Hi, we need a five-axis hydraulic polar robot: it swings, tilts and reaches, and its hand bends and turns. The first users are college labs and pilot plants that want to teach a handling job once and play it back. We'll build two a year, and the first pair has to earn us the next orders. Aim for about €60,000 a machine in parts and shop time, with very little tied up in tooling.

It carries 11 kg at full speed and 35 kg slowly, both at the tool flange (ISO 9409-1-50-4-M6). With the hand pointing straight down at bench height, about 1.1 m, it should work from 1.2 to 1.9 m from the swing axis. Straight ahead, at 1.7 m out, it should set down anywhere from 0.4 to 1.6 m above the floor. Swing at least 180 degrees. Speeds: 110 deg/s for swing, bend and turn, 35 deg/s for tilt, 750 mm/s for reach. Taught points should repeat within 2 mm, and it must know its position at switch-on without a homing run. Grippers need 24 V, 1 A at the tool.

It gets bolted to concrete inside a fence, in rooms up to 35 °C, for whole shifts. All that stands on the floor, bar the computer's cabinet, must fit 1.8 x 1.2 m and the machine must stay under 1.2 t without oil, for the goods lifts. Supply is 380 V three-phase, 8 kW. People go in to teach it, so the arm mustn't drop if the power or a hose fails. For making it, we have a general engineering shop with welding, machining, sheet work and printing, and the usual outside suppliers for castings, forgings, mouldings, extrusions, gears, heat treatment, plating and hydraulics.

## Design

**What the arm has to hold**

The worst static case is 35 kg at full reach with boom and hand level. I give the wrist centre 1,082 to 2,132 mm from the tilt pivot, and the tool face stands 166 mm beyond it. The load then makes 350 N x 2.30 m = 800 N m about the pivot. I estimate the sliding parts at 65 kg and their moment at 1,000 N m, so tilt must hold about 1,800 N m.

The swing case is 11 kg at full reach and full speed. The load alone has 11 x 2.3² = 58 kg m². With wrist, tubes and boom I estimate 280 kg m².

**A base that carries its own power unit**

A separate power pack would put pressure and return hoses across the cell floor. I put tank, pump, cooler and electrics under the deck, where they also weigh down the arm's foot.

A cast bed with 25 mm walls, 1.57 x 1.05 x 0.7 m, has about 5.3 m² of wall and would weigh 950 kg, most of the mass allowance. A welded frame of 50 mm box section with 1.9 mm covers is much lighter and needs no pattern. Box section is sawn and plates are laser-cut. Solid 50 mm bars under the swing drive take the overturning moment to the side rails and six M20 anchors.

**Swinging past half a turn**

A cylinder on a crank loses its lever arm well before 180 degrees. Two 80 mm pistons, each with its own rack, push on opposite sides of a 24-tooth, module 5 pinion and give 208 degrees. At 6.5 MPa one piston makes 6.5 x 5,027 mm² x 60 mm = 1,960 N m.

Full speed takes 35 L/min. The 57 L/min valve then drops about 2.6 MPa, which leaves some 1,160 N m, or 4 rad/s². The arm needs about half a second to reach speed. Two taper roller bearings, 30220, carry the hollow shaft. Its 52 mm bore takes two hoses and the wiring up the swing axis.

**Lifting the boom**

One bought 63 mm cylinder stands in front of the column and uses 173 mm of its 180 mm stroke. With the boom level its lever arm is 181 mm. At four fifths of 6.5 MPa it lifts 2,900 N m against the 1,800 needed. A 50 mm bore would give 1,850 and leave nothing for acceleration.

If the relief valve brakes the boom at 7.5 MPa, the moment reaches 4.3 kN m. The boom's two walls, 12.7 x 180 mm in aluminium 6061, see about 31 MPa from that. Beside a weld 6061 still yields only at about 110 MPa, but fatigue at the welds and tapped holes has yet to be calculated. Laser-cut plate welded to a floor needs no pattern 1.5 m long, so the cost aim settles it against a casting. The thickness also gives M8 screws 1.6 diameters of thread. Mounting holes are drilled after welding, when the plates have stopped moving.

**Reaching out on two tubes**

A single square beam would need long flat ways to be ground. Two 60 mm chromed tubes, 200 mm apart, slide in plain bronze bushes, resist twist, and leave room inside for the wrist drives. At full reach 35 kg bends the pair by about 3 mm beyond the front bush (350 N, 1.52 m, two tubes with 4.8 mm walls).

The reach cylinder lies between them. Its 32 mm bore pushes with 5.2 kN and pulls with 2.8 kN, while 100 kg on a 30 degree slope needs 0.5 kN, and friction in the bushes adds at most about 0.9 kN (8.8 kN on them at full reach, at a coefficient of 0.1). The 22 mm rod is long: over 1.24 m its pin-ended buckling load is 15 kN. A 16 mm rod would buckle at 4.3 kN, below the cylinder's push.

**Driving the wrist from the tail**

Actuators at the hand would need pressure hoses along the slide. Two of 8 kg each would also add 330 N m at full reach. I mount a cylinder on each boom wall instead. It pulls a duplex chain over a 16-tooth sprocket at the tail. Mitre gears turn a bought ball spline inside each sliding tube, and the drive reaches the wrist at any extension.

A 32 mm bore with a 20 mm through rod gives 3.19 kN x 32.55 mm = 104 N m, or 83 N m at four fifths pressure. The load of 35 kg takes 58 N m at the tool face. At the 7.5 MPa relief setting the torque is 120 N m. That loads a mitre tooth with 4.4 kN and its root with about 300 MPa, so the gears are case-hardened 16MnCr5. The splined shafts that we make ourselves are 42CrMo4.

Bending the hand also turns the spindle gear. The turn cylinder therefore has 240 mm of stroke, to follow both motions, and the bend cylinder 130 mm.

**Knowing the position at switch-on**

Each axis has a 15-bit absolute encoder. The swing encoder is geared 60 to 40, so 208 degrees become 312 and one turn is enough. A split, sprung pinion removes the play from that mesh. Reach makes four turns of a cord drum and the turn axis more than one, so these two get multi-turn encoders.

**Oil, heat and stopping**

The pump could give 65 L/min, but that is 7.0 kW of oil, and with losses it would pass the 8 kW supply. Its volume stop holds it to 45 L/min. Swing and reach together take 71, and over the 1.4 s of a full reach stroke the difference of 26 L/min comes to 0.6 L. A 6 L accumulator, charged with nitrogen to 4.7 MPa, gives 0.7 L while the pressure falls from 6.5 to 5.2 MPa (6 L x 4.8/6.6 x ((6.6/5.3)^0.71 - 1), in absolute pressures). One of 4 L would give 0.5 L. The taller one leaves 10 mm under the deck. The cooler removes 0.2 kW/K: at 4 kW of loss the oil runs 20 K above the air.

When pressure fails, lock valves trap the oil on every axis. Relief valves between them and the cylinders limit braking pressure. The tilt cylinder has burst valves in its ports. Two contactors and two dump valves back each other up in the stop circuit.

**Making two a year**

Sand castings go where shape pays for a pattern: column, column head, rack case, bearing housing and the two tail housings, whose cheeks are drafted for the mould. Most other pieces are turned, milled from stock or cut from sheet. Repeating one valve manifold four times and one mitre gear seven times keeps setups down. Motor, pump, valves, cooler, splines, chains and encoders are bought, which also serves the cost aim.

**Lines that follow the arm**

The hoses in the shaft end at tees inside the column. Two loops go on to the boom, where fixed runs are 10 mm copper. A spring reel pays out the tool's lead along the slide. Four loose turns in the wrist's nose let it follow the spindle.

**Assembly and service**

Frame and tank come first, then the racks and swing shaft with bearings preloaded, then the power unit. Column and head follow. The boom is built aside with its slide, wrist, chains and gear guards, hung on the pivot, and pinned to the tilt cylinder. Covers go on last. Mitre gears are shimmed before retaining compound fixes them, so replacing one means heating the joint. The filler and return filter lie under a deck hatch, and a jack bolt tensions each chain.

**Check against the brief**

Two needs below are still open, and the model that follows doesn't have them: load-holding valves on the tilt cylinder and guards over the chains. Both must be made before its release.

- Payload: to be tested. Tilt holds 35 kg at full reach, on estimated masses. The bend axis holds it only if its centre stays close to the flange: 83 N m / 350 N is 237 mm from the bend axis, before gear losses and the hand's own weight.
- Bench-height band: met, 1.09 to 2.13 m.
- Heights at 1.7 m: met straight ahead, 0.29 to 1.76 m with the hand down. Over the console the computer must bar the low positions; its program isn't part of the model.
- Swing: met, 208 degrees.
- Speeds: flow suffices for swing and reach together with the accumulator. Full speed on all axes would need more still, as tilt alone adds 21 L/min (3,117 mm² x 0.11 m/s), so the computer must be programmed to slow every move that would take more than 71 L/min, or more than 0.7 L from the accumulator; to be tested under load.
- Repeatability: to be tested. Two mitre meshes with 0.1 mm of play each can move the tool face by 1 mm, unseen by the encoder.
- Position at switch-on: met, all five encoders are absolute, and the single-turn ones use at most 312 of their 360 degrees.
- Gripper supply: not shown yet. The reel carries 3 A against the 1 A needed, but the total load on the 6.5 A supply and the voltage drop along the lead have to be worked out.
- Floor space: met, 1,625 x 1,056 mm over buttons, gland and screws, without plugs and cables.
- Mass: estimated at 1,000 kg dry; to be weighed.
- Power: to be tested. At its stop of 45 L/min the pump gives 4.9 kW of oil, or 7.0 kW from the mains at an efficiency of 0.7. The fan's 180 W and the 24 V supply's 150 W bring that to about 7.3 kW, under the 8 kW allowed. The efficiency is a guess, so the peak must be measured.
- Heat: to be tested. At 35 °C, 4 kW gives 55 °C and full flow, 4.9 kW, gives 60 °C, before the warmth of pump and motor is added. Each kilowatt of that adds up to 5 K, and the robot stops at 65 °C, so nonstop full flow is out. For whole shifts the average heat, with pump and motor, must stay under 6 kW (30 K x 0.2 kW/K). That average must be found for the taught cycle before release, and a larger cooler fitted if it is higher.
- Holding: missed. Lock valves hold on power loss, but may creep, as there are no friction brakes. Burst valves shut at 30 L/min; a smaller leak lets the boom sink, at up to 50 deg/s when it is level (0.16 m/s at 181 mm). Nobody may stand under the arm. Load-holding valves with their own relief must sit directly on the tilt cylinder's ports, so that no hose carries the boom. Their pilot lines, their room beside the moving cylinder and a pilot ratio that keeps the servo valve steady have to be worked out. Creep under 35 kg is then to be tested.
- Cost: not costed. Parts, patterns and shop hours must be priced against the €60,000 before release. The welded boom and frame, the repeated pieces and the bought hydraulics serve it.
- Guards: missed on the chains, which run open. The fence covers that only in playback, and whoever teaches stands inside it. The chains need fixed sheet guards that clear the wrist cylinders, the moving anchors, the copper lines and the cables, and let the idler forks slide; their shape and fixings have to be worked out. The mitre gears at the tail would nip the same hands, so screwed guards of 1.9 mm sheet close them in.

design.py (build123d, millimetres) builds the pieces and their assembly, and ends with product, the parts list, where each made piece names the folder of its shop programs. Part 1 of 7:

FILE: design.py
import math
from functools import cache
from math import acos, asin, atan2, copysign, cos, degrees, hypot, pi, radians, sin, sqrt, tan

from build123d import *


# ---- Pose and axes. Boom sizes: x across, y along the boom from the pivot, z up from the slide line.
SWING, TILT, BEND, TURN = 7, 28, -90, 60
SWING_RANGE, TILT_RANGE, BEND_RANGE, TURN_RANGE, STROKE = (-104, 104), (-27, 30), (-110, 110), (-100, 100), 1050
PIVOT_Z, SLIDE_RISE, WRIST_Y = 1175, 127, 1082
PRESSURE = 6.5  # MPa
TURN_SIDE, BEND_SIDE = 1, -1  # the long cylinder on the near wall turns the spindle, and follows the bend as well
SIDES = {TURN_SIDE: "turn", BEND_SIDE: "bend"}

# ---- Base
BASE_X, BASE_Y, SHEET = (-495, 1070), 525, 1.9
DECK = 700
FRAME_X, FRAME_Y, FRAME_TOP = (BASE_X[0] + SHEET, BASE_X[1] - SHEET), BASE_Y - SHEET, DECK - SHEET
RAIL, RAIL_WALL, TAPPED_WALL = 50, 3, 5
RAIL_X, RAIL_Y, RAIL_Z = (FRAME_X[0] + RAIL / 2, FRAME_X[1] - RAIL / 2), FRAME_Y - RAIL / 2, (RAIL / 2, FRAME_TOP - RAIL / 2)
BED_RAILS_X, DECK_RAILS_X, CONSOLE_RAIL_X, ANCHORS_X = (500, 880), (-310, 310), 830, (-300, 160, 900)
STAND_X, STAND_T = (-90, 90), 40  # a solid rail under each end of the swing stands takes the overturning moment to the anchors
COVER_FOOT, COVER_SCREWS_X, CORNER_SCREWS_X, END_SCREWS_Y = 10, (-400, 120, 640), (780, 1000), (-400, -100, 100, 400)
DECK_HOLE, COLLAR_D, COLLAR_H, COLLAR_T, COLLAR_ARC, SEAM = 540, 570, 75, 3.04, 179.5, 0.5
PLATE, BRACKET_T = 12.7, 4.76
EDGE_BREAK = 0.3  # on cut edges that a hand meets
BED = RAIL + PLATE
MAINS_AT, KEY_AT = (-420, 130), (-420, 450)  # y, z on the end panel
SOCKETS_AT = {"Computer socket": (-350, 130), "Gate socket": (-420, 210), "Pendant socket": (-350, 290)}

# ---- Console. Places on its panel: y along it, and the distance down the slope.
CONSOLE_X, CONSOLE_Y, CONSOLE_TOP, CONSOLE_FLAT, SLOPE, SLOPE_L = 730, (-525, 465), 812, 52, 20, 296
PANEL_Y, PANEL_S, PANEL_T, BORDER = (-517, 457), (4, 290), 3.04, 19
PANEL_SCREWS = [(y, s) for y in (-480, -180, 120, 420) for s in (PANEL_S[0] + BORDER / 2, PANEL_S[1] - BORDER / 2)]
DIAL_PITCH, GAUGE_D, BIG_GAUGE_D, BIG_GAUGE_AT, SELECTOR_AT = 146, 92, 145, (343, 108), (-308, 228)
GAUGES = [(-296 + k * DIAL_PITCH, 95) for k in range(4)]
METERS = [(-362 + k * DIAL_PITCH, 166) for k in range(5)]
LAMPS = [(-474 + k * 32, 99) for k in range(4)] + [(310, 212), (378, 212)]
TOGGLES = [(-466 + k * 32, 159) for k in range(3)] + [(310, 248), (378, 248)]
TRIMMERS = [(-432, 220)] + [(y, 220) for y, s in METERS]
STOP_AT = (800, 752)  # x, z on the far cheek
FRONT_STOP_AT = (-430, 610)  # y, z on the near corner cover: at the operator's hand, and outside the arm's swing

# ---- Power unit
TANK_X, TANK_Y, TANK_TOP, TANK_T, LID_T = (-420, 520), (200, 460), 500, 4.76, 6.35
TANK_MID, TANK_UNITS_Y, RIM_W, GASKET_T, GASKET_SQUEEZE = sum(TANK_Y) / 2, 360, 18, 2, 0.3
LID_Z, BAFFLE_X, BAFFLE_TOP = TANK_TOP + LID_T + GASKET_T - GASKET_SQUEEZE, 200, 380
TANK_BOSS, DRAIN_Z, SIGHT_Z = (42, 20), BED + 24, 440
HATCH_X, HATCH_Y, HATCH_LAP = (-250, -40), (300, 420), 14  # in the far deck cover, over the return filter and the filler
TANK_FITTINGS = {"Return filter": (-205, 200, 60, 27), "Breather": (-82, 90, 50, 0), "Strainer": (430, 380, 80, 48)}  # x, depth, height and port
TANK_PORT, TANK_SCREW_R, BOSS_HOLE = 82, 56, 28
LID_BOSSES, REDUCER_H, DROP_PIPE_L = {"drain": (120, 260), "switch": (260, 260)}, 10, 280  # the case drain ends under the oil, on the return side of the baffle
MOTOR_AT, MOTOR_PLATE_T, MOTOR_BOLTS, MOTOR_SPIGOT, BELL_L, PUMP_BOLTS = (860, -40, 240), 19.05, 265, 230, 140, 146
COUPLING_Z, MOTOR_SEAT = 43, MOTOR_SPIGOT + 0.15
PUMP_IN, PUMP_OUT, FILTER_IN = (-58, 0, 100), (0, 62, 115), (0, 38, 60)  # the inlet's bore of 36 takes 45 L/min at 0.7 m/s
PUMP_DRAIN = (0, 62, 68)
MAIN_AT, MAIN_SIZE, MAIN_P, MAIN_T = (300, -340, BED), (300, 80, 90), 62, 24
MAIN_SCREWS = [(x, y) for x in (-65, 128) for y in (-29, 29)]
ACCUMULATOR_X, RELIEF_X, DUMPS_X, MAIN_PORTS_X, GAUGE_PORT_X = -105, 0, (45, 90), (-125, 68), -35
COOLER_AT, COOLER_SIZE, COOLER_FEET, COOLER_PORTS_Y, FAN_D = (-400, -70, BED), (64, 420, 370), 230, 125, 330
CORE, CORE_Z, DUCT_SEAL, DUCT_SQUEEZE = (390, 300), 190, (15, 8), 2.5  # the fan draws the base's air, and blows it out through the core, a duct and the grille
VENT_W, VENT_L, VENT_PITCH, VENT_ROWS_Z = 10, 100, 15, (130, 260, 390, 520)  # fresh air comes in on the far side, by the motor's fan
EARTH_AT = (60, -445, BED)
GEAR_PLATE_X, GEAR_PLATE_Y, GEAR_PLATE_H, GEAR_PLATE_SCREWS_X = (-270, 90), -400, 420, (-230, 50)
CLINCH_HOLE = 5.4  # for M4 self-clinching nuts
BOX_X, BOX_Z, BOX_DEEP, BOX_T, GLAND_L = (-280, 100), (170, 470), 110, 1.5, 18  # the electrics' enclosure
BOX_GLANDS = {  # by cable: the wall, the height, the distance from the gear plate, and the cable's size
    "mains": (-1, 222, 68, 15), "fan": (-1, 258, 68, 6), "computer": (-1, 350, 76, 10), "gate": (-1, 380, 76, 8), "pendant": (-1, 410, 76, 10), "key": (-1, 440, 76, 8),
    "earth": (1, 186, 68, 5), "motor": (1, 240, 68, 14), "dump 0": (1, 285, 62, 5), "dump 1": (1, 305, 62, 5), "oil switch": (1, 325, 62, 5),
    "swing valve": (1, 345, 62, 5), "swing encoder": (1, 365, 62, 6), "arm": (1, 390, 84, 14), "stop": (1, 415, 62, 6), "console": (1, 440, 76, 10)}
BOX_SCREWS = [(x, z) for x in (BOX_X[0] + 7, BOX_X[1] - 7) for z in (BOX_Z[0] + 7, BOX_Z[1] - 7)]
BOARD_AT, BOARD, BOARD_HOLES, STANDOFF = (-170, 390), (160, 120, 1.6), [(x, y) for x in (-75, 75) for y in (-55, 55)], 10
SUPPLY_AT, SUPPLY_EARS, TERMINALS_AT, TERMINAL_EARS, SAFETY_AT, SAFETY_EARS = (-160, 240), 88, (10, 415), 55, (-10, 335), 48
CONTACTORS_AT, CONTACTOR_EARS, CONTACTOR_W = [(-25, 240), (45, 240)], 45, (55, 45)

# ---- Swing drive
SWING_M, SWING_TEETH, SWING_BORE, RACK_Z, RACK_PITCH_LINE, RACK_L, RACK_MID = 5, 24, 80, 255, 25, 410, 260
RACK_D, PINION_R = SWING_BORE - 0.08, SWING_M * SWING_TEETH / 2
RACK_Y = PINION_R + RACK_PITCH_LINE
CASE_X, CASE_Y, CASE_Z, CASE_SPIGOT = 90, 170, (RACK_Z - 58, RACK_Z + 58), 200
CASE_BOLT = (60, 148)
CASE_BOLTS = [(i * CASE_BOLT[0], j * CASE_BOLT[1]) for i in (-1, 1) for j in (-1, 1)]
SWING_BARREL_X, SWING_BARREL_D, SWING_CAP_T, SWING_PORT = (CASE_X - 5, 395), 95, 35, 26
TIES = [(i * 42, j * 42) for i in (-1, 1) for j in (-1, 1)]
TAPERS = {"30220": (100, 180, 37, 34, 29), "30210": (50, 90, 21.75, 20, 17), "32004": (20, 42, 15, 15, 12)}  # bore, outside, width, cone, cup
LOWER_BEARING_Z, UPPER_BEARING_Z, HOUSING_FLANGE, HOUSING_R = 335, 602, 24, (180, 106)
SWING_KEY, SWING_KEY_SEAT, SWING_KEYWAY, SWING_BACKLASH, SENSOR_BACKLASH, RACK_GAPS = (20, 12, 100), 7.5, 4.9, 0.2, 0.08, 9
PINION_Z, PINION_SEAT, SHAFT_END, SHAFT_BORE, SHAFT_BOLTS, SWING_KEY_Z = (RACK_Z - 30, RACK_Z + 30), 75, 157, 52, 105, 228
PINION_HUB, PINION_PRESS = (100, 192), 0.04  # the hub's diameter and its foot
SHAFT_SEALS = {"Case seal": (PINION_HUB[0], 2 * PINION_R + 20, 13, CASE_Z[0]), "Housing seal": (140, 180, 15, UPPER_BEARING_Z + 2)}  # shaft, bore, width and foot
HOUSING_TOP, HOUSING_NIPPLES_Z = sum(SHAFT_SEALS["Housing seal"][2:]), (LOWER_BEARING_Z + 50, UPPER_BEARING_Z - 4)
SLEEVE_X, SLEEVE_WALL, SLEEVE_PRESS = (10 - CASE_X, -275), 5, 0.05  # the sleeves close the case behind the racks; it runs in semi-fluid grease
SWING_SPEAR, SWING_SPIGOT, SWING_CAP_R, STOP_BOLT_X, CAP_PORT_Z = 25, 24, 72, 25, 17  # the spear throttles the oil over the last 22 degrees
DOWEL_D, DOWEL_L, DOWEL_DEPTH = 10, 28, 16
SENSOR_M, SENSOR_TEETH, SENSOR_GEAR_Z, SWING_SENSOR_Z = 2, (60, 40), (175, 190), 160
SENSOR_SPLIT, LEAF_BOSS, SPRING_R = sum(SENSOR_GEAR_Z) / 2, 20, 24  # the encoder's pinion is split, and two springs turn its leaf against it
LEAF_TURN = degrees(2 * SENSOR_BACKLASH / (SENSOR_M * SENSOR_TEETH[1] / 2))
PINION_NUT = (70, 92, 12)  # thread, outside and height
SHAFT_THREADS = [(PINION_NUT[0], SHAFT_END, SENSOR_GEAR_Z[0] - 3), (100, LOWER_BEARING_Z - 21, LOWER_BEARING_Z - 2)]  # for the lock nuts, pitch 2
SENSOR_X = -SENSOR_M * sum(SENSOR_TEETH) / 2
SENSOR_FEET = [(SENSOR_X - 72, y) for y in (-28, 28)]
LINER, LINER_BORES, LINER_PRESS = (60, 70), (54, 46), 0.08  # it turns with the tees, and keeps the hoses and their ends off the shaft's mouth
HOSE_STAND_TOP, HOSE_STAND_FEET = SHAFT_END - 6, [(x, 94) for x in (-22, 22)]  # its grommet holds the lines in the middle of the bore
BUNDLE_HOSE, BUNDLE_LOOM = (2, 10), -12  # where they lie in the bore
SWING_VALVE_AT, ENCODER_L = (560, 0, BED), {"multi-turn": 92, "single-turn": 48}

# ---- Column and tilt
COLUMN_D, COLUMN_Z, COLUMN_BOLTS, COLUMN_SPIGOT, FLANGE_D, FLANGE_Z = 235, (660, 1070), 280, 215, 320, 635
COLUMN_WALL, COLUMN_NECK, TURNTABLE_D, TURNTABLE_T = 14, 75, 524, 15.88
HEAD_T, HEAD_SCREWS, HEAD_LUG_X, HEAD_R = 20, [(i * 30, j * 88) for i in (-1, 1) for j in (-1, 1)], 82, 48
HEAD_DOWELS = [(0, -95), (0, 95)]  # their holes are reamed with the head bolted to the column
HEAD_SPOT_D, HEAD_SPOT_DEPTH = 24, 1.5  # the spot faces under the head's bolts
HEAD_SEAT = COLUMN_Z[1] + HEAD_T - HEAD_SPOT_DEPTH
PIVOT_BLOCK_X, PIVOT_BLOCK_R, PIVOT_SCREWS_Y, PIVOT_BEARING_X, PIVOT_CAP_BOLTS = (90, 125), 65, (-75, 0, 75), 95, 110
SHIELD_T, PIVOT_NIPPLE = 0.3, (-30, 7)  # the grease shield of a pivot bearing, and its nipple's angle and place in the block
TILT_LEVER, TILT_FOOT_Y, TILT_BORE, TILT_CLOSED, TILT_STROKE, TILT_PORTS = 180, 195, 63, 379, 180, (70, 300)
TILT_LEAST_ARM = 150  # of the cylinder about the pivot, over the whole range
LUG_H, LUG_R, LUG_T, LUG_X, LUG_SCREWS, LUG_SET_ANGLE = 40, 26, 20, 28, (-22, 22), 25
TEE_BRACKET_X, TEE_SCREWS = 64, [(84, y) for y in (-18, 18)]
TILT_VALVE_AT, HOSE_HOLE_Z, LOOM_HOLE = (200, 0, DECK), DECK + 16, (-45, 732)
HAND_HOLE_D, HAND_HOLE_ANGLE, HAND_HOLE_Z = 100, 60, 765  # a spanner's way to the tees
GROMMETS = {"Column grommet": (19, 25, COLUMN_WALL + 1), "Floor grommet": (6, 12, PLATE), "Shaft grommet": (41, 50, BRACKET_T)}  # bore, hole and wall

# ---- Boom
WALL_X, WALL_FOOT, WALL_TOP, TAIL_TOP, TAIL_FOOT = 160, -55, 125, 98, -72
FLOOR = WALL_FOOT + PLATE
TROUGH = WALL_X - PLATE
TAIL_Y, WING_Y, TAIL_FACE = -673, -697, -717  # the crosspiece: its front, the back of its wings, its back
WALL_SCREWS_Z, HOUSING_SCREWS = (-40, 20, 80), [(x, z) for x in (171, 252) for z in (-52, 78)]
TUBE_X, TUBE_D, TUBE_STOCK, TUBE_WALL, TUBE_Y, TUBE_LEAD = 100, 60, 60.3, 5, (-647, 945), (0.3, 2)
GUIDES_Y, GUIDE_L, GUIDE_SCREWS, BUSH_D, NOSE_TOP = (440, 715), 60, [(x, y) for x in (-48, 48) for y in (12, 48)], 68, 72
GUIDE_TOPS = (50, NOSE_TOP)
STRIP_T, MID_STRIP_Y, FRONT_STRIP, TAIL_STRIP = 6.35, 198, (140, 739, 134), (207, -707, 160)  # post x, y and top
STRIP_W, MID_POST_H, JUNCTION_Y, JUNCTION_EARS = (26, 20, 40), 12, -380, 60
CLEATS, CLEAT_FOOT = {"Near cleat": (1, (WALL_X, 262, 81), (45, 14, 16)), "Far cleat": (-1, (-TROUGH, 438, 85), (68, 16, 12))}, 3  # for the leads of a tool: the wall, the place and the size
LEAD_D, REEL_AT, REEL, REEL_EARS, REEL_MOUTH = 3, (-59, 655), (120, 36), 70, (-50, 60, 10)  # a spring reel under the floor pays out the tool's lead as the slide runs out
CLIP_T, CLIP_EYE, FLOOR_CLIPS, CARRIER_CLIP_Y = 0.8, (9, 0, 2.5), [(-50, -100), (-50, 245)], 1008
GUIDE_SHIM, FLOOR_END, FLOOR_TONGUE, FEED_HOLE = 0.91, (763, 782), 90, 40  # the shims are picked after welding until the tubes slide freely; then the dowel holes are reamed
GUIDE_SEAT = FLOOR + GUIDE_SHIM
BUSH_FLANGE, BUSH_PRESS, BUSH_PLAY, TUBE_UNDER, GREASE_GROOVE = (76, 10), 0.06, 0.16, 0.02, 4  # pressing takes 0.05 of the play; the tube is ground under size for its chrome
RIBS_Y, RIB_T, RIB_H = (TILT_LEVER - 48, TILT_LEVER + 48), 19.05, 45  # they carry the tilt cylinder's push to the walls
PIN_D, PIN_L, WALL_PIN_Z, HOUSING_PINS = 6, 24, 50, [(171, 13), (252, 13)]  # dowels of the crosspiece
PIN_DEPTH = PIN_L / 2 + 1
PIN_PLAY, PIN_SLOT = 0.03, (6.05, 2)  # a tail housing slips onto its inner pin, and the outer one clocks it in a slot of this width and travel
BRIDGE_T, BRIDGE_SCREWS = 9.53, [(x, 760) for x in (-28, 28)]
CORD_R, CORD_Z, PULLEY_Z, REAR_PULLEY_Y, FRONT_PULLEY_Y, JOCKEY_X, JOCKEY_Y = 42, 113, 98.5, -782, 648, -84, -700
REACH_SENSOR_Z, BRACKET_SCREWS = 89, [(x, 72) for x in (-25, 25)]
PULLEY_H, JOCKEY_H, DRUM_BARREL, CORD_D, CORD_EYE_X = 24, 42, (8, 21), 2, 44
DRUM_TOP = PULLEY_Z + PULLEY_H - REACH_SENSOR_Z
SPRING = {"wire": 0.9, "outer": 7, "active_coils": 9, "free_length": 28, "fitted_length": 20}  # 25 N: on the cord, and in the swing encoder's split pinion

# ---- Reach cylinder and the boom's manifold
REACH_BORE, REACH_ROD, REACH_BARREL, REACH_PISTON, REACH_START, GLAND_BOLTS, GLAND_FLAT = 32, 22, 42, 28, -428, 62, 36
REACH_END = REACH_START + REACH_PISTON + STROKE
CUSHION_L, SPEAR_BORE, BOSS_BORE = 20, 10, 25  # a spear behind the piston and a boss before it throttle the oil at each end
GLAND_PORT_Y, GLAND_SEAL, REACH_BUSH = REACH_END + CUSHION_L + 8, 40, (30, 36, 10)  # the bush: its outside, and its flange and that one's length
REACH_ROD_Y = REACH_START + REACH_PISTON + CUSHION_L
ROD_NECK, ROD_LEAD, SEAL_ROOM, WIPER = 12, 3, 5.5, (4, 4)  # a wiper's section
NECK_UNDER = {"wrist": 1, "reach": 0.35}  # a side; the reach rod is longer than the lathe, and its neck is ground
BLOCK_X, BLOCK_Y, BLOCK_TOP, GALLERY_X, GALLERY_Z, BLOCK_SIDE_PORT_Z = 36, (-660, -440), 63, 15, 35, 18
BLOCK_SCREWS = [(x, y) for x in (-24, 24) for y in (BLOCK_Y[0] + 15, BLOCK_Y[1] - 15)]
BLOCK_DOWELS, GUIDE_DOWELS, LEAD_HOLE = [(24, -600), (-24, -500)], [(x, GUIDE_L / 2) for x in (-48, 48)], (-48, -640)
REACH_VALVE_Y, FEEDS = -620, [(-GALLERY_X, -555), (GALLERY_X, -490)]  # pressure and return, from below
RISERS = {("pressure", -1): (-GALLERY_X, -570), ("pressure", 1): (-GALLERY_X, -540), ("return", -1): (GALLERY_X, -505), ("return", 1): (GALLERY_X, -475)}

# ---- Servo valve face: four ports on a 19.8 circle and four M6 (ISO 10372 size 03), and the manifold under it
VALVE_PORT, VALVE_BORE, VALVE_SCREWS, LOCK_T, VALVE_T = 9.9, 6.5, [(i * 17.1, j * 21.4) for i in (-1, 1) for j in (-1, 1)], 16, 32
SHOCK_T = 20  # each axis has a shock valve between its lock valve and its cylinder
SERVO_VALVES = {"Servo valve": (57, ("swing", "tilt", "reach")), "Wrist servo valve": (5, ("bend", "turn"))}  # L/min at a drop of 7 MPa
MANIFOLD, MANIFOLD_SCREWS, SUPPLY_PORT, WORK_PORT_Z = (100, 70, 50), [(-42.5, -27), (42.5, -27)], (14, 16), 36
WRIST_VALVE_AT = (-562, 95)
PIPE_D, PIPE_WALL, PIPE_R, PIPE_TOP, EYE_W, EYE_SOCKET, UNION_SOCKET = 10, 1, 20, 153, 16, 16, 15

# ---- Wrist drives
MITRE_M, MITRE_TEETH, MITRE_FACE, MITRE_BACK, MITRE_TOE, JOURNAL = 4, 16, 13, 44, 25.8, 20
MITRE_BACKLASH, MITRE_SHIM = 0.05, 1  # of each gear; the shim behind it is picked to set the mesh
GROOVES, GROOVE_W, GROOVE_DEPTH, RUN_IN_W = 8, 3.2, 2, 3.5  # the straight splines that carry the mitre gears; they are wider where a gear only passes
SPLINE_PLAY = 0.12  # on the flanks, with room for the quench: each gear slides on by hand while its shim is picked; then gap-filling retaining compound takes up the play, and the end screw clamps it
AXLE, AXLE_END, AXLE_FILLET = 25, 127.5, 1  # the wrist's axle between its journals
GEAR_HUBS = {JOURNAL: (36, 2), AXLE: (40, 4)}  # by the bore: the hub, and the relief in its back
SPROCKET_KEY_L, KEY_ANGLES = 45, (0, 180)  # keys go in pairs
WRIST_TAPER, TAPER_W, TAPER_SEAT, STUB_SPAN = "32004", TAPERS["32004"][2], TAPERS["32004"][1] - 0.02, 75  # pairs, back to back
RINGS = {"6204": (20, 47, 14, 28.6), "3004": (20, 42, 16, 27), "NA4902": (15, 28, 14, 20), "NA4904": (20, 37, 17, 25), "HK3012": (25, 37, 12, 30)}  # bore, outside, width, inner ring
NEEDLE_PRESS = 0.04
SPACER, SPROCKET_L, CHAIN_X, CHAIN_PITCH, CHAIN_ROW, SPROCKET_TEETH = 16, 48, 212, 12.7, 6.96, 16  # ISO 606 chain 08B-2
SPROCKET_Y = TAIL_FACE - MITRE_BACK
GUARD_X, GUARD_Y, GUARD_Z = (56, 158), SPROCKET_Y - 38, (57, 71.5)  # the fixed guards over the tail's mitre gears: inside, and the edge of their flanges
GUARD_SCREWS = [(x, z) for x in (70, 140) for z in (-65.5, 65.5)]
SPROCKET_R = CHAIN_PITCH / 2 / sin(pi / SPROCKET_TEETH)
IDLER_PITCHES, FORK_SCREWS, FORK_END, TAKE_UP, FORK_GRIP = 86, (-122, -62), -140, (-2, 8), 30  # the fork slides so far on its slots
JACK_X, JACK_SIZE, JACK_H, JACK_SCREWS, JACK_L = -175, (40, 40, 36), 26, (-13, 13), 80  # the block behind the fork, whose bolt tensions the chain
IDLER_Y = SPROCKET_Y + IDLER_PITCHES * CHAIN_PITCH
CHEEK_R, HOUSING_X, CHEEK_T, COVER_T, COVER_BOLTS, SENSOR_BOLTS = 68, 263, 22, 24, 92, 69
WINDOW = (36, 88)
WRIST_BORE, CAP_RECESS = 32, 26  # the bore gives no more torque than the mitre gears bear at a stall
WRIST_ROD, CAP_R, CAP_WALL, CAP_PORT, ANCHOR_L, ANCHOR_NUT = 20, 48, 28, (44, 18), 26, 6
WRIST_STROKE, CYLINDER_Y = {TURN_SIDE: 240, BEND_SIDE: 130}, {TURN_SIDE: -220, BEND_SIDE: -340}
WRIST_PISTON = {TURN_SIDE: 24, BEND_SIDE: 54}  # the long piston stops the hand 5 degrees past its range, before it meets the carrier
FOOT_SET, FOOT_SCREWS, FOOT_EARS, BARREL_SPIGOT = 14, (-16, 16), (-64, 64), (58, 32)
BARREL_THREAD, THREAD_SPAN, RELIEF_W = (62, 1.5), (18, 30), 3.15  # the caps screw on; from the end of the barrel
WRIST_BARREL_D, TIMING_T, BARREL_SHORT = 68, 3, 1  # the caps tighten on their timing washers, and not on the barrel's ends
GLAND_BUSH, GLAND_BUSH_BOLTS, GLAND_BUSH_DEPTH = (28, 56, 12), 44, 6.5  # its spigot, and its flange and that one's length
FACE_SEAL = (16, 1.1)  # the recess for the O-ring between a piston and its rod
CHAIN_RATE = SPROCKET_TEETH * CHAIN_PITCH / 360  # mm of stroke for each degree
CYLINDER_HALF = {s: (WRIST_STROKE[s] + WRIST_PISTON[s]) / 2 + CAP_WALL for s in SIDES}
ROD_PITCHES, ANCHOR_PIN = {TURN_SIDE: 53, BEND_SIDE: 39}, 20  # from anchor pin to anchor pin, in the chain's loop
WRIST_ROD_L = {s: (ROD_PITCHES[s] * CHAIN_PITCH - WRIST_PISTON[s]) / 2 - ANCHOR_NUT - ANCHOR_PIN for s in SIDES}
PISTON_Y = {s: CYLINDER_Y[s] - CHAIN_RATE * (BEND + TURN * (s == TURN_SIDE)) for s in SIDES}
CHAIN_ENDS = {TURN_SIDE: (5, 6), BEND_SIDE: (7, 27)}  # pitches of the upper run that no anchor ever reaches, behind and in front
SPLINE_D, SPLINE_END, NUT_D, NUT_L, NUT_SCREWS, DRIVE_TUBE_D, DRIVE_TUBE_Y = 25, 465, 37, 60, (25, 45), 45, (-660, 935)
NUT_KEY, NUT_KEY_SEAT, NUT_KEYWAY = (5, 5, 45), 3, 2.1
STUB_PINS = {923: 0, 907: 90}  # y and angle of the two cross pins, as long as the tube is wide
DRIVE_TUBE_BORE, STUB_L = 36.2, 40
TAIL_BUSH_Y, TAIL_BUSH_R, TAIL_BUSH_SCREW, TAIL_BUSH_ANGLES = TUBE_Y[0] - 15, 40, 25, (0, 45)
NUT_GREASE_Y, NUT_GREASE_ANGLE = (TAIL_BUSH_Y + TUBE_Y[0]) / 2, 45  # grease goes by a groove in the tail bush and a hole in the drive tube to the spline nut

# ---- Wrist
CARRIER_Y, CARRIER_R, WEB_FRONT, POCKET_FLOOR, ROD_END, TUBE_SCREW_Y = (900, 1026), 62, 1002, 970, 910, 922
WEB_HALF, WEB_BREAK_X = 52, 50  # the web's front edges are broken as far as the cutter clears the lobes
DOME_R, DOME_FLATS, DOME_BOLTS, DOME_CAP_BOLTS, GEAR_ROOM = 58, (43, 48), 94, 54, 72
HAND_R, HAND_END, HAND_BOLTS, NOSE_R, NOSE_SCREW_Z, NOSE_END, TOOL_FACE = 48, -80, 84, 40, -66, -150, -166
TOOL_BOLTS, TOOL_RECESS = 50, 31.5  # ISO 9409-1-50-4-M6
HAND_SEAL, HAND_SEAL_X, SEAL_BORE, SEAL_SPIGOT = (68, 2), 60.3, 71.5, (60, 71, 63.5)  # a ring on each side of the hand closes the gear housing; its spigot's bore, outside and end
TRUNNION_BOSS, SEAL_RING_T = 50, 4
SPINDLE_SEAL, NOSE_BORE = (25, 42, 7), 37  # under the spindle's lower bearing
SPINDLE_BEARING = -NOSE_END - SPINDLE_SEAL[2] - 1
CARRIER_NIPPLE_Y, DOME_NIPPLE_Y, HAND_NIPPLE_Z, NOSE_NIPPLE_Z = 985, -34, -20, -110
LEAD_BORE, LEAD_IN, LEAD_OUT, COIL_R, COIL_TURNS = 8, 87, 120, 15.5, 4  # the tool's lead lies in loose turns in the nose, which follow the spindle, and goes down inside it

# ---- Grease nipple, DIN 71412 A
GREASE_NIPPLE_D = 6  # thread, major diameter
GREASE_NIPPLE_DEEP = 5.5  # length of the thread
GREASE_NIPPLE_AF = 7  # hexagon, across flats
GREASE_NIPPLE_BODY = 3  # height of the hexagon
GREASE_NIPPLE_ANGLE = 0  # the head's lean from the thread's axis
GREASE_NIPPLE_Z = 3  # height at which the head's axis leaves the thread's
GREASE_NIPPLE_OUT = 0  # along the head's axis to its foot
GREASE_NIPPLE_HEAD = 6.5  # diameter of the head's bead, which the coupler grips

POST_SEAT = TAIL_TOP - 1
SPACERS = {  # bore, outside and length; those of taper bearings are faced at assembly to set the preload
    "Pivot spacer": (50, 62, PIVOT_BEARING_X - HEAD_LUG_X - SHIELD_T), "Short spacer": (JOURNAL, 24.8, SPACER),
    "Cheek spacer": (JOURNAL, 24.8, CHAIN_X - SPROCKET_L / 2 - WALL_X - RINGS["NA4904"][2]), "Spline spacer": (JOURNAL, 26.5, TAIL_Y - TAIL_FACE - 2 * TAPER_W),
    "Stub spacer": (JOURNAL, 26.5, STUB_SPAN - 2 * TAPER_W),
    "Tail post": (6.5, 12, TAIL_STRIP[2] - POST_SEAT), "Middle post": (6.5, 12, MID_POST_H)}
PITCH = {3: 0.5, 4: 0.7, 5: 0.8, 6: 1, 8: 1.25, 10: 1.5, 12: 1.75, 16: 2}
X, Y, Z, O = Vector(1, 0, 0), Vector(0, 1, 0), Vector(0, 0, 1), (0, 0, 0)
CUT = Mode.SUBTRACT
ACROSS = Plane(origin=O, x_dir=X, z_dir=-Y)  # sketch x and z, and extrude toward -y


# ======== Features

def at(point=O, axis=Z, across=None):
    """A place: its origin, its z axis and its x axis."""
    axis = Vector(axis).normalized()
    other = Vector(across) if across is not None else (X if abs(axis.X) < 0.9 else Y)
    return Location(Plane(origin=point, z_dir=axis, x_dir=other - axis * other.dot(axis)))


def polar(r, angle):
    return r * cos(radians(angle)), r * sin(radians(angle))


def circle(d, count, start=0):
    """Points on a bolt circle."""
    return [polar(d / 2, start + 360 * k / count) for k in range(count)]


def on(points, z):
    return [(x, y, z) for x, y in points]


def path(points, closed=True):
    """Edges through corners (u, v), or (u, v, radius) where they are rounded."""
    corners, ends = [Vector(*p[:2]) for p in points], []
    for k, p in enumerate(points):
        here = corners[k]
        if len(p) < 3 or not p[2]:
            ends.append((here, None, here))
            continue
        a, b = (corners[k - 1] - here).normalized(), (corners[(k + 1) % len(points)] - here).normalized()
        half = acos(a.dot(b)) / 2
        ends.append((here + a * (p[2] / tan(half)), here + (a + b).normalized() * (p[2] / sin(half) - p[2]), here + b * (p[2] / tan(half))))
    edges = []
    for k, (start, mid, end) in enumerate(ends):
        if mid is not None:
            edges.append(Edge.make_three_point_arc(start, mid, end))
        following = ends[(k + 1) % len(ends)][0]
        if (closed or k + 1 < len(ends)) and (following - end).length > 1e-5:
            edges.append(Edge.make_line(end, following))
    return edges


def outline(points):
    return Face(Wire(path(points)))


def box_outline(us, vs, r=0):
    return outline([(us[0], vs[0], r), (us[1], vs[0], r), (us[1], vs[1], r), (us[0], vs[1], r)])


def disc(d, centre=(0, 0)):
    return Face(Wire.make_circle(d / 2, Plane(origin=(*centre, 0))))


def slot(a, b, w):
    along = (Vector(*b) - Vector(*a)).normalized() * (w / 2)
    side = Z.cross(along)
    a, b = Vector(*a), Vector(*b)
    return Face(Wire([Edge.make_line(a - side, b - side), Edge.make_three_point_arc(b - side, b + along, b + side),
                      Edge.make_line(b + side, a + side), Edge.make_three_point_arc(a + side, a - along, a - side)]))


def ear(first, last, centre, r):
    """An outline that runs from first, round a circle anticlockwise, to last."""
    def touch(p, way):
        u, v = p[0] - centre[0], p[1] - centre[1]
        return degrees(atan2(v, u) + way * acos(r / hypot(u, v)))
    start = touch(first, 1)
    span = (touch(last, -1) - start) % 360
    a, m, b = (Vector(*centre) + Vector(*polar(r, start + span * k / 2)) for k in range(3))
    return [Edge.make_line(first, a), Edge.make_three_point_arc(a, m, b), Edge.make_line(b, last)]


def pad(faces, start, end, plane=Plane.XY, mode=Mode.ADD):
    """Extrudes sketch faces from start to end along the plane's normal."""
    faces = faces if isinstance(faces, list) else [faces]
    extrude([plane.offset(start) * f for f in faces], end - start, dir=plane.z_dir, mode=mode)


def block(xs, ys, zs, r=0, mode=Mode.ADD):
    pad(box_outline(xs, ys, r), *zs, mode=mode)


def rod(d, start, end, place=Location(), mode=Mode.ADD):
    pad(disc(d), start, end, Plane(place), mode)


def hexagon(across_flats, start, end, place=Location(), mode=Mode.ADD):
    pad(outline(circle(across_flats / cos(pi / 6), 6)), start, end, Plane(place), mode)


def turned(points, lead=0.5):
    """Revolves a half section of (radius, z), listed anticlockwise; square outside corners get a lead-in chamfer, but for (radius, z, 0)."""
    section = []
    for k, p in enumerate(points):
        here = Vector(*p[:2])
        a, b = Vector(*points[k - 1][:2]) - here, Vector(*points[(k + 1) % len(points)][:2]) - here
        square = abs(a.normalized().dot(b.normalized())) < 1e-6 and b.cross(a).Z > 0
        if lead and square and len(p) == 2 and p[0] > 0 and min(a.length, b.length) >= 3 * lead:
            section += [tuple(here + w.normalized() * lead)[:2] for w in (a, b)]
        else:
            section.append(p)
    spin(outline(section))


def spin(section):
    revolve(Plane.XZ * section, Axis.Z)


def groove(r, root, middle, width):
    """The corners of a square groove, for a section that runs up an outside or down an inside."""
    first, last = (middle - width / 2, middle + width / 2)[::1 if root < r else -1]
    return [(r, first, 0), (root, first), (root, last), (r, last, 0)]


def hole(points, way, d, depth, kind="drill", through=False, sink=0, pitch=None):
    """Holes from points along way. kind: drill, ream or tap (they end in the drill's point), flat (a counterbore), seat (bored) or bore (a seat with a lead-in)."""
    r, mouth = d / 2, sink / 2 or d / 2 + 0.5 * (kind == "bore")
    section = [(0, 0), (mouth, 0)] + [(r, mouth - r)] * (mouth > r) + [(r, depth)]
    if kind == "tap" and not through:
        pitch = pitch or PITCH[d]
        r, depth = round(d - pitch, 1) / 2, depth + 3 * pitch
        section += [(r, section[-1][1]), (r, depth)]
    section.append((0, depth + (0 if through or kind in ("flat", "seat", "bore") else r / tan(radians(59)))))
    tool = Solid.revolve(Plane.XZ * outline(section), 360, Axis.Z)
    add([at(p, way) * tool for p in points], mode=CUT)


def tap(points, way, d, depth, through=False, pitch=None, broken=False):
    hole(points, way, d, depth, "tap", through, (d + 2 * EDGE_BREAK) * broken, pitch)


def clear(points, way, screw, depth, sunk=False):
    """Clearance holes, plain or countersunk for ISO 10642."""
    hole(points, way, {4: 4.5, 5: 5.5, 6: 6.6, 8: 9, 10: 11, 12: 13.5, 16: 17.5}[screw], depth, through=True, sink=2.24 * screw * sunk)


def port(points, way, d=14):
    """Oil ports to ISO 9974: M12, M14 and M18 x 1.5, M27 and M48 x 2."""
    tap(points, way, d, 18.5 if d > 20 else 12.5, pitch=2 if d > 20 else 1.5)


def dowel_holes(points, way, through=0, broken=False):
    """Reamed through a plate so thick, or blind."""
    hole(points, way, DOWEL_D, through or DOWEL_DEPTH, "ream", bool(through), (DOWEL_D + 2 * EDGE_BREAK) * broken)


def pin_holes(points, way, play=0):
    hole(points, way, PIN_D + play, PIN_DEPTH, "ream")


def nipple_holes(points, way, depth, d=3):
    tap(points, way, 6, 7.5)
    hole(points, way, d, depth, through=True)


def keyseat(d, middle, length, width=6, depth=3.5, angles=(0,)):
    """For DIN 6885 A keys, at angles from the +x side of a shaft."""
    for angle in angles:
        pad(slot((0, middle - (length - width) / 2), (0, middle + (length - width) / 2), width), d / 2 - depth, d, Plane.YZ.rotated((0, 0, angle)), CUT)


def keyway(d, zs, width=6, depth=2.8, angles=(0,)):
    pad([Rot(0, 0, angle) * box_outline((d / 4, d / 2 + depth), (-width / 2, width / 2)) for angle in angles], *zs, mode=CUT)


def spline_grooves(start, end, d=JOURNAL, width=GROOVE_W):
    """Along a journal, between the centres of their round ends."""
    for angle in range(0, 360, 360 // GROOVES):
        pad(slot((0, start), (0, end), width), d / 2 - GROOVE_DEPTH, d / 2 + 0.2, Plane.YZ.rotated((0, 0, angle)), CUT)


def spline_bore(d):
    """The broached bore that slides onto those grooves; its flanks centre it, and its lands and tips stay clear."""
    half = (GROOVE_W - SPLINE_PLAY) / 2
    tooth = box_outline((d / 2 - GROOVE_DEPTH + 0.1, d), (-half, half))
    return disc(d + 0.2).cut(*(tooth.rotate(Axis.Z, angle) for angle in range(0, 360, 360 // GROOVES))).faces()[0]


def half_gap(module, teeth, r, backlash):
    """Half the angle of an involute tooth gap at radius r."""
    pitch_r, angle = module * teeth / 2, radians(20)
    here = acos(min(pitch_r * cos(angle) / r, 1))
    return degrees((pi * module / 2 + backlash) / 2 / pitch_r + tan(here) - here - tan(angle) + angle)


def spur_gaps(module, teeth, zs, backlash):
    """Cuts involute teeth; a tooth points along +x."""
    r = module * teeth / 2
    root, foot = r - 1.25 * module, max(r * cos(radians(20)), r - module)
    flank = lambda s: [polar(q, s * half_gap(module, teeth, q, backlash)) for q in (foot, r, r + 1.1 * module)]
    blend = lambda s: [polar(root + (foot - root) * rise, s * part * half_gap(module, teeth, foot, backlash)) for rise, part in ((0, 0.4), (0.33, 0.82), (1, 1))]
    edges = [Edge.make_line(flank(1)[2], flank(-1)[2]), Edge.make_line(blend(1)[0], blend(-1)[0])]
    for s in (1, -1):
        edges += [Edge.make_three_point_arc(*flank(s)), Edge.make_three_point_arc(*blend(s))]
    pad([Rot(0, 0, 360 * (k + 0.5) / teeth) * Face(Wire(edges)) for k in range(teeth)], *zs, mode=CUT)


def folded(points, t, plane, start, end):
    """Sheet bent along the outside corners given, with the metal on their left and an inside radius of one thickness."""
    corners = [Vector(*p) for p in points]
    ways = [(b - a).normalized() for a, b in zip(corners, corners[1:])]
    outer, inner = [points[0]], [tuple(corners[0] + Z.cross(ways[0]) * t)[:2]]
    for corner, a, b in zip(corners[1:], ways, ways[1:]):
        left = a.cross(b).Z > 0
        outer.append((corner.X, corner.Y, 2 * t if left else t))
        inner.append((*tuple(corner + Z.cross(a + b) * (t / (1 + a.dot(b))))[:2], t if left else 2 * t))
    pad(outline(outer + [points[-1], tuple(corners[-1] + Z.cross(ways[-1]) * t)[:2]] + inner[::-1]), start, end, plane)


def break_edges(body, t):
    """Breaks the cut edges of sheet or plate so thick, on both faces; screw holes stay square."""
    across = lambda edge: abs(edge.length - t) < 1e-4
    cut = [face for face in body.faces() if any(map(across, face.edges()))]
    chamfer([e for face in cut for e in face.edges() if not across(e) and not (e.is_closed and e.radius < 5)], EDGE_BREAK)


def break_ends(body, *axes):
    """Breaks the edges of a milled piece's first and last faces along each axis."""
    levels = [body.faces().filter_by(axis).group_by(axis) for axis in axes]
    chamfer(list(dict.fromkeys(edge for faces in levels for edge in (faces[0] + faces[-1]).edges())), EDGE_BREAK)


def box_tube(start, end, wall=RAIL_WALL):
    inside = RAIL / 2 - wall
    pad(box_outline((-RAIL / 2, RAIL / 2), (-RAIL / 2, RAIL / 2), 2 * wall), start, end, Plane.YZ)
    pad(box_outline((-inside, inside), (-inside, inside), wall), start, end, Plane.YZ, CUT)


# ======== Base: frame, covers and console

COLUMN = Rot(0, 0, SWING)
BOOM = COLUMN * Pos(0, 0, PIVOT_Z) * Rot(TILT, 0, 0) * Pos(0, 0, SLIDE_RISE)
PANEL = at((CONSOLE_X + CONSOLE_FLAT, 0, CONSOLE_TOP), (sin(radians(SLOPE)), 0, cos(radians(SLOPE))), Y)
HOOD_FRONT = (CONSOLE_X + CONSOLE_FLAT + polar(SLOPE_L, -SLOPE)[0], CONSOLE_TOP + polar(SLOPE_L, -SLOPE)[1])
HOOD = [(HOOD_FRONT[0], DECK), HOOD_FRONT, (CONSOLE_X + CONSOLE_FLAT, CONSOLE_TOP), (CONSOLE_X, CONSOLE_TOP), (CONSOLE_X, DECK)]
PANEL_WINDOW = ((PANEL_Y[0] + BORDER, PANEL_Y[1] - BORDER), (BORDER - PANEL_S[1], -BORDER - PANEL_S[0]))
GEAR_PLATE = at((0, GEAR_PLATE_Y, 0), -Y, X)
BOX_FLOOR = GEAR_PLATE * Pos(0, 0, BOX_T)
SWING_MANIFOLD, TILT_MANIFOLD = at(SWING_VALVE_AT, Z, Y), at(TILT_VALVE_AT, Z, Y)


def spot(place, point=O):
    return (place * Pos(Vector(point))).position


def down_slope(points):
    return [(y, -s) for y, s in points]


def gauge_screws(centre, d):
    return [(centre[0] + u, v - centre[1]) for u, v in circle(d - 7, 3, 90)]


def ears(centre, reach, upright=False):
    return [(centre[0] + k * (not upright), centre[1] + k * upright) for k in (-reach, reach)]


def spaced(ends, count):
    return [ends[0] + (ends[1] - ends[0]) * k / (count - 1) for k in range(count)]


def vents(first, last, rows):
    return [slot((x, z), (x, z + VENT_L), VENT_W) for x in range(first, last + 1, VENT_PITCH) for z in rows]


GEAR_SCREWS = ears(SUPPLY_AT, SUPPLY_EARS) + ears(TERMINALS_AT, TERMINAL_EARS) + ears(SAFETY_AT, SAFETY_EARS) + [p for centre in CONTACTORS_AT for p in ears(centre, CONTACTOR_EARS, True)]
BOARD_POSTS = [(BOARD_AT[0] + x, BOARD_AT[1] + y) for x, y in BOARD_HOLES]
GAUGE_SCREWS = [p for g in GAUGES for p in gauge_screws(g, GAUGE_D)] + gauge_screws(BIG_GAUGE_AT, BIG_GAUGE_D)
TANK_SCREWS = {name: ears((x, TANK_UNITS_Y), TANK_SCREW_R, not port_d) for name, (x, below, above, port_d) in TANK_FITTINGS.items()}
RIM_X, RIM_Y = ((ends[0] - RIM_W, ends[1] + RIM_W) for ends in (TANK_X, TANK_Y))
LID_SCREWS = [(x, y) for x in spaced(TANK_X, 7) for y in (RIM_Y[0] + 8, RIM_Y[1] - 8)] + [(x, TANK_MID) for x in (RIM_X[0] + 8, RIM_X[1] - 8)]
HATCH_SCREWS = [(x, y) for x in (HATCH_X[0] + 10, HATCH_X[1] - 10) for y in (HATCH_Y[0] - HATCH_LAP / 2, HATCH_Y[1] + HATCH_LAP / 2)]
COOLER_SCREWS = ears(COOLER_AT, COOLER_FEET, True)
GEAR_PLATE_FEET = [(x, GEAR_PLATE_Y + 28) for x in GEAR_PLATE_SCREWS_X]


@cache
def make_base_rail():
    with BuildPart() as part:
        box_tube(FRAME_X[0], FRAME_X[1] - 3, TAPPED_WALL)  # short of the corner covers' bends
        tap([(x, RAIL / 2, 0) for x in COVER_SCREWS_X + CORNER_SCREWS_X], -Y, 5, TAPPED_WALL, True)
        hole([(x, 0, RAIL / 2) for x in ANCHORS_X], -Z, 22, RAIL, through=True)  # M20 floor anchors
    return part.part


@cache
def make_top_rail():
    with BuildPart() as part:
        box_tube(FRAME_X[0], FRAME_X[1] - 3)  # short of the corner covers' bends
    return part.part


@cache
def make_cross_rail():
    with BuildPart() as part:
        box_tube(RAIL - FRAME_Y, FRAME_Y - RAIL)
    return part.part


@cache
def make_stand_rail():
    with BuildPart() as part:
        block((RAIL - FRAME_Y, FRAME_Y - RAIL), (-RAIL / 2, RAIL / 2), (-RAIL / 2, RAIL / 2))
    return part.part


@cache
def make_end_rail():
    with BuildPart() as part:
        box_tube(RAIL - FRAME_Y, FRAME_Y - RAIL, TAPPED_WALL)
        tap([(x, RAIL / 2, 0) for x in END_SCREWS_Y], -Y, 5, TAPPED_WALL, True)
    return part.part


@cache
def make_frame_post():
    with BuildPart() as part:
        box_tube(RAIL, FRAME_TOP - RAIL)
    return part.part


@cache
def make_bed():
    with BuildPart() as part:
        block((FRAME_X[0] + 53, FRAME_X[1] - 53), (-470, 470), (RAIL, BED), 10)
        break_edges(part, PLATE)
        tap([(MAIN_AT[0] + x, MAIN_AT[1] + y, RAIL) for x, y in MAIN_SCREWS], Z, 10, PLATE, True, broken=True)
        tap([spot(SWING_MANIFOLD, (*p, -PLATE)) for p in MANIFOLD_SCREWS] + on(COOLER_SCREWS, RAIL), Z, 8, PLATE, True, broken=True)
        tap(on(GEAR_PLATE_FEET + SENSOR_FEET + HOSE_STAND_FEET + [EARTH_AT[:2]], RAIL), Z, 6, PLATE, True, broken=True)
    return part.part


@cache
def make_swing_stand():
    with BuildPart() as part:
        block(STAND_X, (-STAND_T / 2, STAND_T / 2), (BED, CASE_Z[0]))
        tap([(x, 0, CASE_Z[0]) for x in (-CASE_BOLT[0], CASE_BOLT[0])], -Z, 16, 26)
    return part.part

@cache
def make_motor_plate():
    with BuildPart() as part:
        pad(outline([(-155, BED - MOTOR_AT[2]), (155, BED - MOTOR_AT[2]), (155, 155, 60), (-155, 155, 60)]), 0, MOTOR_PLATE_T)
        rod(MOTOR_SPIGOT - 2, 0, MOTOR_PLATE_T, mode=CUT)
        hole([(0, 0, MOTOR_PLATE_T)], -Z, MOTOR_SEAT, MOTOR_PLATE_T, "seat", True)  # IEC 132 B5 flange
        tap(on(circle(MOTOR_BOLTS, 8), MOTOR_PLATE_T), -Z, 12, MOTOR_PLATE_T, True)
    return part.part


@cache
def make_tank_side():
    with BuildPart() as part:
        block(TANK_X, (BED, TANK_TOP), (0, TANK_T))
    return part.part


@cache
def make_tank_end(drained):
    with BuildPart() as part:
        block((TANK_Y[0] + TANK_T, TANK_Y[1] - TANK_T), (BED, TANK_TOP), (0, TANK_T))
        if drained:
            pad([disc(BOSS_HOLE, (TANK_MID, z)) for z in (DRAIN_Z, SIGHT_Z)], 0, TANK_T, mode=CUT)
    return part.part


@cache
def make_tank_baffle():
    with BuildPart() as part:
        near, far = TANK_Y[0] + TANK_T, TANK_Y[1] - TANK_T
        pad(outline([(near + 40, BED), (far - 40, BED), (far, BED + 40), (far, BAFFLE_TOP), (near, BAFFLE_TOP), (near, BED + 40)]), 0, TANK_T)  # the tank drains through the cut corners
    return part.part


@cache
def make_tank_boss():
    with BuildPart() as part:
        turned([(0, 0), (TANK_BOSS[0] / 2, 0), (TANK_BOSS[0] / 2, TANK_BOSS[1]), (0, TANK_BOSS[1])])
        tap([(0, 0, TANK_BOSS[1])], -Z, 27, TANK_BOSS[1], True, 2)
    return part.part


@cache
def make_tank_rim(gasket):
    with BuildPart() as part:
        t = GASKET_T if gasket else LID_T
        block(RIM_X, RIM_Y, (0, t), 10)
        block((TANK_X[0] + TANK_T, TANK_X[1] - TANK_T), (TANK_Y[0] + TANK_T, TANK_Y[1] - TANK_T), (0, t), 3, CUT)
        if gasket:
            pad([disc(7, p) for p in LID_SCREWS], 0, t, mode=CUT)
        else:
            tap(on(LID_SCREWS, t), -Z, 6, t, True)
    return part.part


@cache
def make_tank_lid():
    with BuildPart() as part:
        block(RIM_X, RIM_Y, (0, LID_T), 10)
        pad([disc(TANK_PORT, (use[0], TANK_UNITS_Y)) for use in TANK_FITTINGS.values()] + [disc(7, p) for p in LID_SCREWS], 0, LID_T, mode=CUT)
        pad([disc(BOSS_HOLE, p) for p in LID_BOSSES.values()], 0, LID_T, mode=CUT)
        tap(on(sum(TANK_SCREWS.values(), []), LID_T), -Z, 6, LID_T, True)
    return part.part


@cache
def make_main_manifold():
    with BuildPart() as part:
        long, wide, high = MAIN_SIZE
        block((-long / 2, long / 2), (-wide / 2, wide / 2), (0, high))
        hole([(long / 2, 0, z) for z in (MAIN_P, MAIN_T)], -X, 18, long, through=True)
        for s in (1, -1):
            port([(s * long / 2, 0, z) for z in (MAIN_P, MAIN_T)], -s * X, 27)
        hole([(ACCUMULATOR_X, 0, high)], -Z, 16, high - MAIN_P)
        hole([(x, 0, high) for x in (RELIEF_X, *DUMPS_X)], -Z, 16, high - MAIN_T)  # the cartridges' noses shut the way from pressure to return
        hole([(x, 0, high) for x in (RELIEF_X, *DUMPS_X)], -Z, 24, high - MAIN_P + 9)  # the pressure gallery's way round them
        port([(x, 0, high) for x in (ACCUMULATOR_X, RELIEF_X, *DUMPS_X)], -Z, 27)
        for x, d in zip((*MAIN_PORTS_X, GAUGE_PORT_X), (18, 14, 14)):  # to the column, the swing valve and the gauges
            outlets = [(x, wide / 2, z) for z in (MAIN_P, MAIN_T)]
            hole(outlets, -Y, 10, wide / 2)
            port(outlets, -Y, d)
        clear(on(MAIN_SCREWS, high), -Z, 10, high)
    return part.part


@cache
def make_gear_plate():
    with BuildPart() as part:
        folded([(GEAR_PLATE_Y, BED + GEAR_PLATE_H), (GEAR_PLATE_Y, BED), (GEAR_PLATE_Y + 45, BED)], BRACKET_T, Plane.YZ, *GEAR_PLATE_X)
        pad([disc(6.6, p) for p in GEAR_PLATE_FEET], BED, BED + BRACKET_T, mode=CUT)
        tap([spot(GEAR_PLATE, p) for p in GEAR_SCREWS], Y, 4, BRACKET_T, True)
        tap([spot(GEAR_PLATE, p) for p in BOARD_POSTS], Y, 3, BRACKET_T, True)
    return part.part


@cache
def make_amplifier_board():
    with BuildPart() as part:
        block((-BOARD[0] / 2, BOARD[0] / 2), (-BOARD[1] / 2, BOARD[1] / 2), (0, BOARD[2]))
        pad([disc(3.2, p) for p in BOARD_HOLES], 0, BOARD[2], mode=CUT)
    return part.part


@cache
def make_deck_cover(side):
    with BuildPart() as part:
        corners = [(side * BASE_Y, COVER_FOOT), (side * BASE_Y, DECK), (side * SEAM, DECK)]
        folded(corners[::side], SHEET, Plane.YZ, BASE_X[0], CONSOLE_X - SEAM)
        rod(DECK_HOLE, FRAME_TOP, DECK, mode=CUT)
        pad([disc(6, (x, RAIL_Z[0])) for x in COVER_SCREWS_X], -side * FRAME_Y, -side * BASE_Y, ACROSS, CUT)
        if side > 0:  # the hatch, and the cooling air's way in over the tank and beside it
            pad([box_outline(HATCH_X, HATCH_Y, 10)] + [disc(CLINCH_HOLE, p) for p in HATCH_SCREWS], FRAME_TOP, DECK, mode=CUT)
            pad(vents(305, 680, VENT_ROWS_Z[-1:]) + vents(545, 680, VENT_ROWS_Z[:-1]), -FRAME_Y, -BASE_Y, ACROSS, CUT)
        break_edges(part, SHEET)
    return part.part


@cache
def make_deck_hatch():
    with BuildPart() as part:
        block((HATCH_X[0] - 6, HATCH_X[1] + 6), (HATCH_Y[0] - HATCH_LAP, HATCH_Y[1] + HATCH_LAP), (0, SHEET), 8)
        pad([disc(4.5, p) for p in HATCH_SCREWS], 0, SHEET, mode=CUT)
    return part.part


@cache
def make_corner_cover(side):
    with BuildPart() as part:
        corners = [(BASE_X[1], side * SEAM), (BASE_X[1], side * BASE_Y), (CONSOLE_X, side * BASE_Y)]
        folded(corners[::side], SHEET, Plane.XY, COVER_FOOT, FRAME_TOP)
        pad([disc(6, (x, RAIL_Z[0])) for x in CORNER_SCREWS_X], -side * FRAME_Y, -side * BASE_Y, ACROSS, CUT)
        pad([disc(6, (y, RAIL_Z[0])) for y in END_SCREWS_Y if y * side > 0], FRAME_X[1], BASE_X[1], Plane.YZ, CUT)
        if side < 0:
            pad(disc(22.5, FRONT_STOP_AT), FRAME_X[1], BASE_X[1], Plane.YZ, CUT)
        else:
            pad(vents(780, 990, VENT_ROWS_Z), -FRAME_Y, -BASE_Y, ACROSS, CUT)
        break_edges(part, SHEET)
    return part.part


@cache
def make_end_panel():
    with BuildPart() as part:
        block((-FRAME_Y + 0.5, FRAME_Y - 0.5), (COVER_FOOT, FRAME_TOP - 0.5), (0, SHEET), 3)
        pitch, rows = CORE[0] / 3, [BED + CORE_Z + (VENT_PITCH - CORE[1]) / 2 + k * VENT_PITCH for k in range(CORE[1] // VENT_PITCH)]
        grille = [slot(*ears((COOLER_AT[1] + k * pitch, z), pitch / 2 - VENT_W), VENT_W) for k in (-1, 0, 1) for z in rows]
        inlets = [disc(25.5, MAINS_AT), disc(22.5, KEY_AT), *(disc(32.5, p) for p in SOCKETS_AT.values())]
        pad([disc(6, (y, z)) for y in END_SCREWS_Y for z in RAIL_Z] + [disc(50, (TANK_MID, SIGHT_Z))] + inlets + grille, 0, SHEET, mode=CUT)
        break_edges(part, SHEET)
    return part.part


DUCT_L = COOLER_AT[0] - COOLER_SIZE[0] / 2 - DUCT_SEAL[1] + DUCT_SQUEEZE - FRAME_X[0]


@cache
def make_duct_half():
    """Two of them are welded to the end panel, round the grille"""
    with BuildPart() as part:
        u, v = ((size + DUCT_SEAL[0] + SHEET) / 2 for size in CORE)
        folded([(-u, v - SHEET), (-u, -v), (u, -v)], SHEET, Plane.XY, 0, DUCT_L)
    return part.part


@cache
def make_collar_half():
    with BuildPart() as part:
        with BuildSketch(Plane.XZ):
            with Locations((COLLAR_D / 2 - COLLAR_T / 2, COLLAR_H / 2)):
                Rectangle(COLLAR_T, COLLAR_H)
        revolve(axis=Axis.Z, revolution_arc=COLLAR_ARC)
        break_edges(part, COLLAR_T)
    return part.part


@cache
def make_console_deck():
    with BuildPart() as part:
        block((CONSOLE_X, BASE_X[1]), (-BASE_Y, BASE_Y), (FRAME_TOP, DECK), 1)
        block((CONSOLE_RAIL_X + 30, RAIL_X[1] - 15), (-470, 440), (FRAME_TOP, DECK), 15, CUT)
        pad([disc(6, (CONSOLE_RAIL_X, y)) for y in END_SCREWS_Y], FRAME_TOP, DECK, mode=CUT)
        break_edges(part, SHEET)
    return part.part


@cache
def make_console_hood():
    with BuildPart() as part:
        folded(HOOD, SHEET, ACROSS, SHEET - CONSOLE_Y[1], -CONSOLE_Y[0] - SHEET)
        pad([box_outline(*PANEL_WINDOW, 5)] + [disc(CLINCH_HOLE, p) for p in down_slope(PANEL_SCREWS)], -SHEET, 0, Plane(PANEL), CUT)
        break_edges(part, SHEET)
    return part.part


@cache
def make_console_cheek(far):
    with BuildPart() as part:
        pad(outline([HOOD[0], *[(*p, 2 * SHEET) for p in HOOD[1:-1]], HOOD[-1]]), 0, SHEET)
        if far:
            pad(disc(22.5, STOP_AT), 0, SHEET, mode=CUT)
        break_edges(part, SHEET)
    return part.part


@cache
def make_instrument_panel():
    with BuildPart() as part:
        block(PANEL_Y, (-PANEL_S[1], -PANEL_S[0]), (0, PANEL_T), 3)
        break_edges(part, PANEL_T)
        cutouts = [(4.5, PANEL_SCREWS), (GAUGE_D - 17, GAUGES), (BIG_GAUGE_D - 17, [BIG_GAUGE_AT]), (40.5, METERS), (12.3, LAMPS + TOGGLES + TRIMMERS), (22.5, [SELECTOR_AT])]
        pad([disc(d, p) for d, points in cutouts for p in down_slope(points)], 0, PANEL_T, mode=CUT)
        tap(on(GAUGE_SCREWS, PANEL_T), -Z, 3, PANEL_T, True)
    return part.part


@cache
def make_panel_bezel():
    with BuildPart() as part:
        block(PANEL_Y, (-PANEL_S[1], -PANEL_S[0]), (0, SHEET), 3)
        pad([box_outline(*PANEL_WINDOW, 5)] + [disc(4.5, p) for p in down_slope(PANEL_SCREWS)], 0, SHEET, mode=CUT)
        break_edges(part, SHEET)
    return part.part


# ======== Swing drive. Pieces on the swing axis stand at their height above the floor.

SHAFT_DOWELS = circle(SHAFT_BOLTS, 4, 22.5)  # their holes are reamed with the flange bolted to the shaft


def rack_case_body(stock=0):
    """The case as it leaves the mould, parted in the plane of the racks."""
    half, draft = CASE_Z[1] - RACK_Z + stock, 2
    for way in (1, -1):
        sections = [Plane.XY.offset(RACK_Z + way * z) * box_outline((-x, x), (-y, y), 8)
                    for z, x, y in ((0, CASE_X + 5, CASE_Y + draft), (half, CASE_X + 3, CASE_Y))]
        loft(sections, ruled=True)
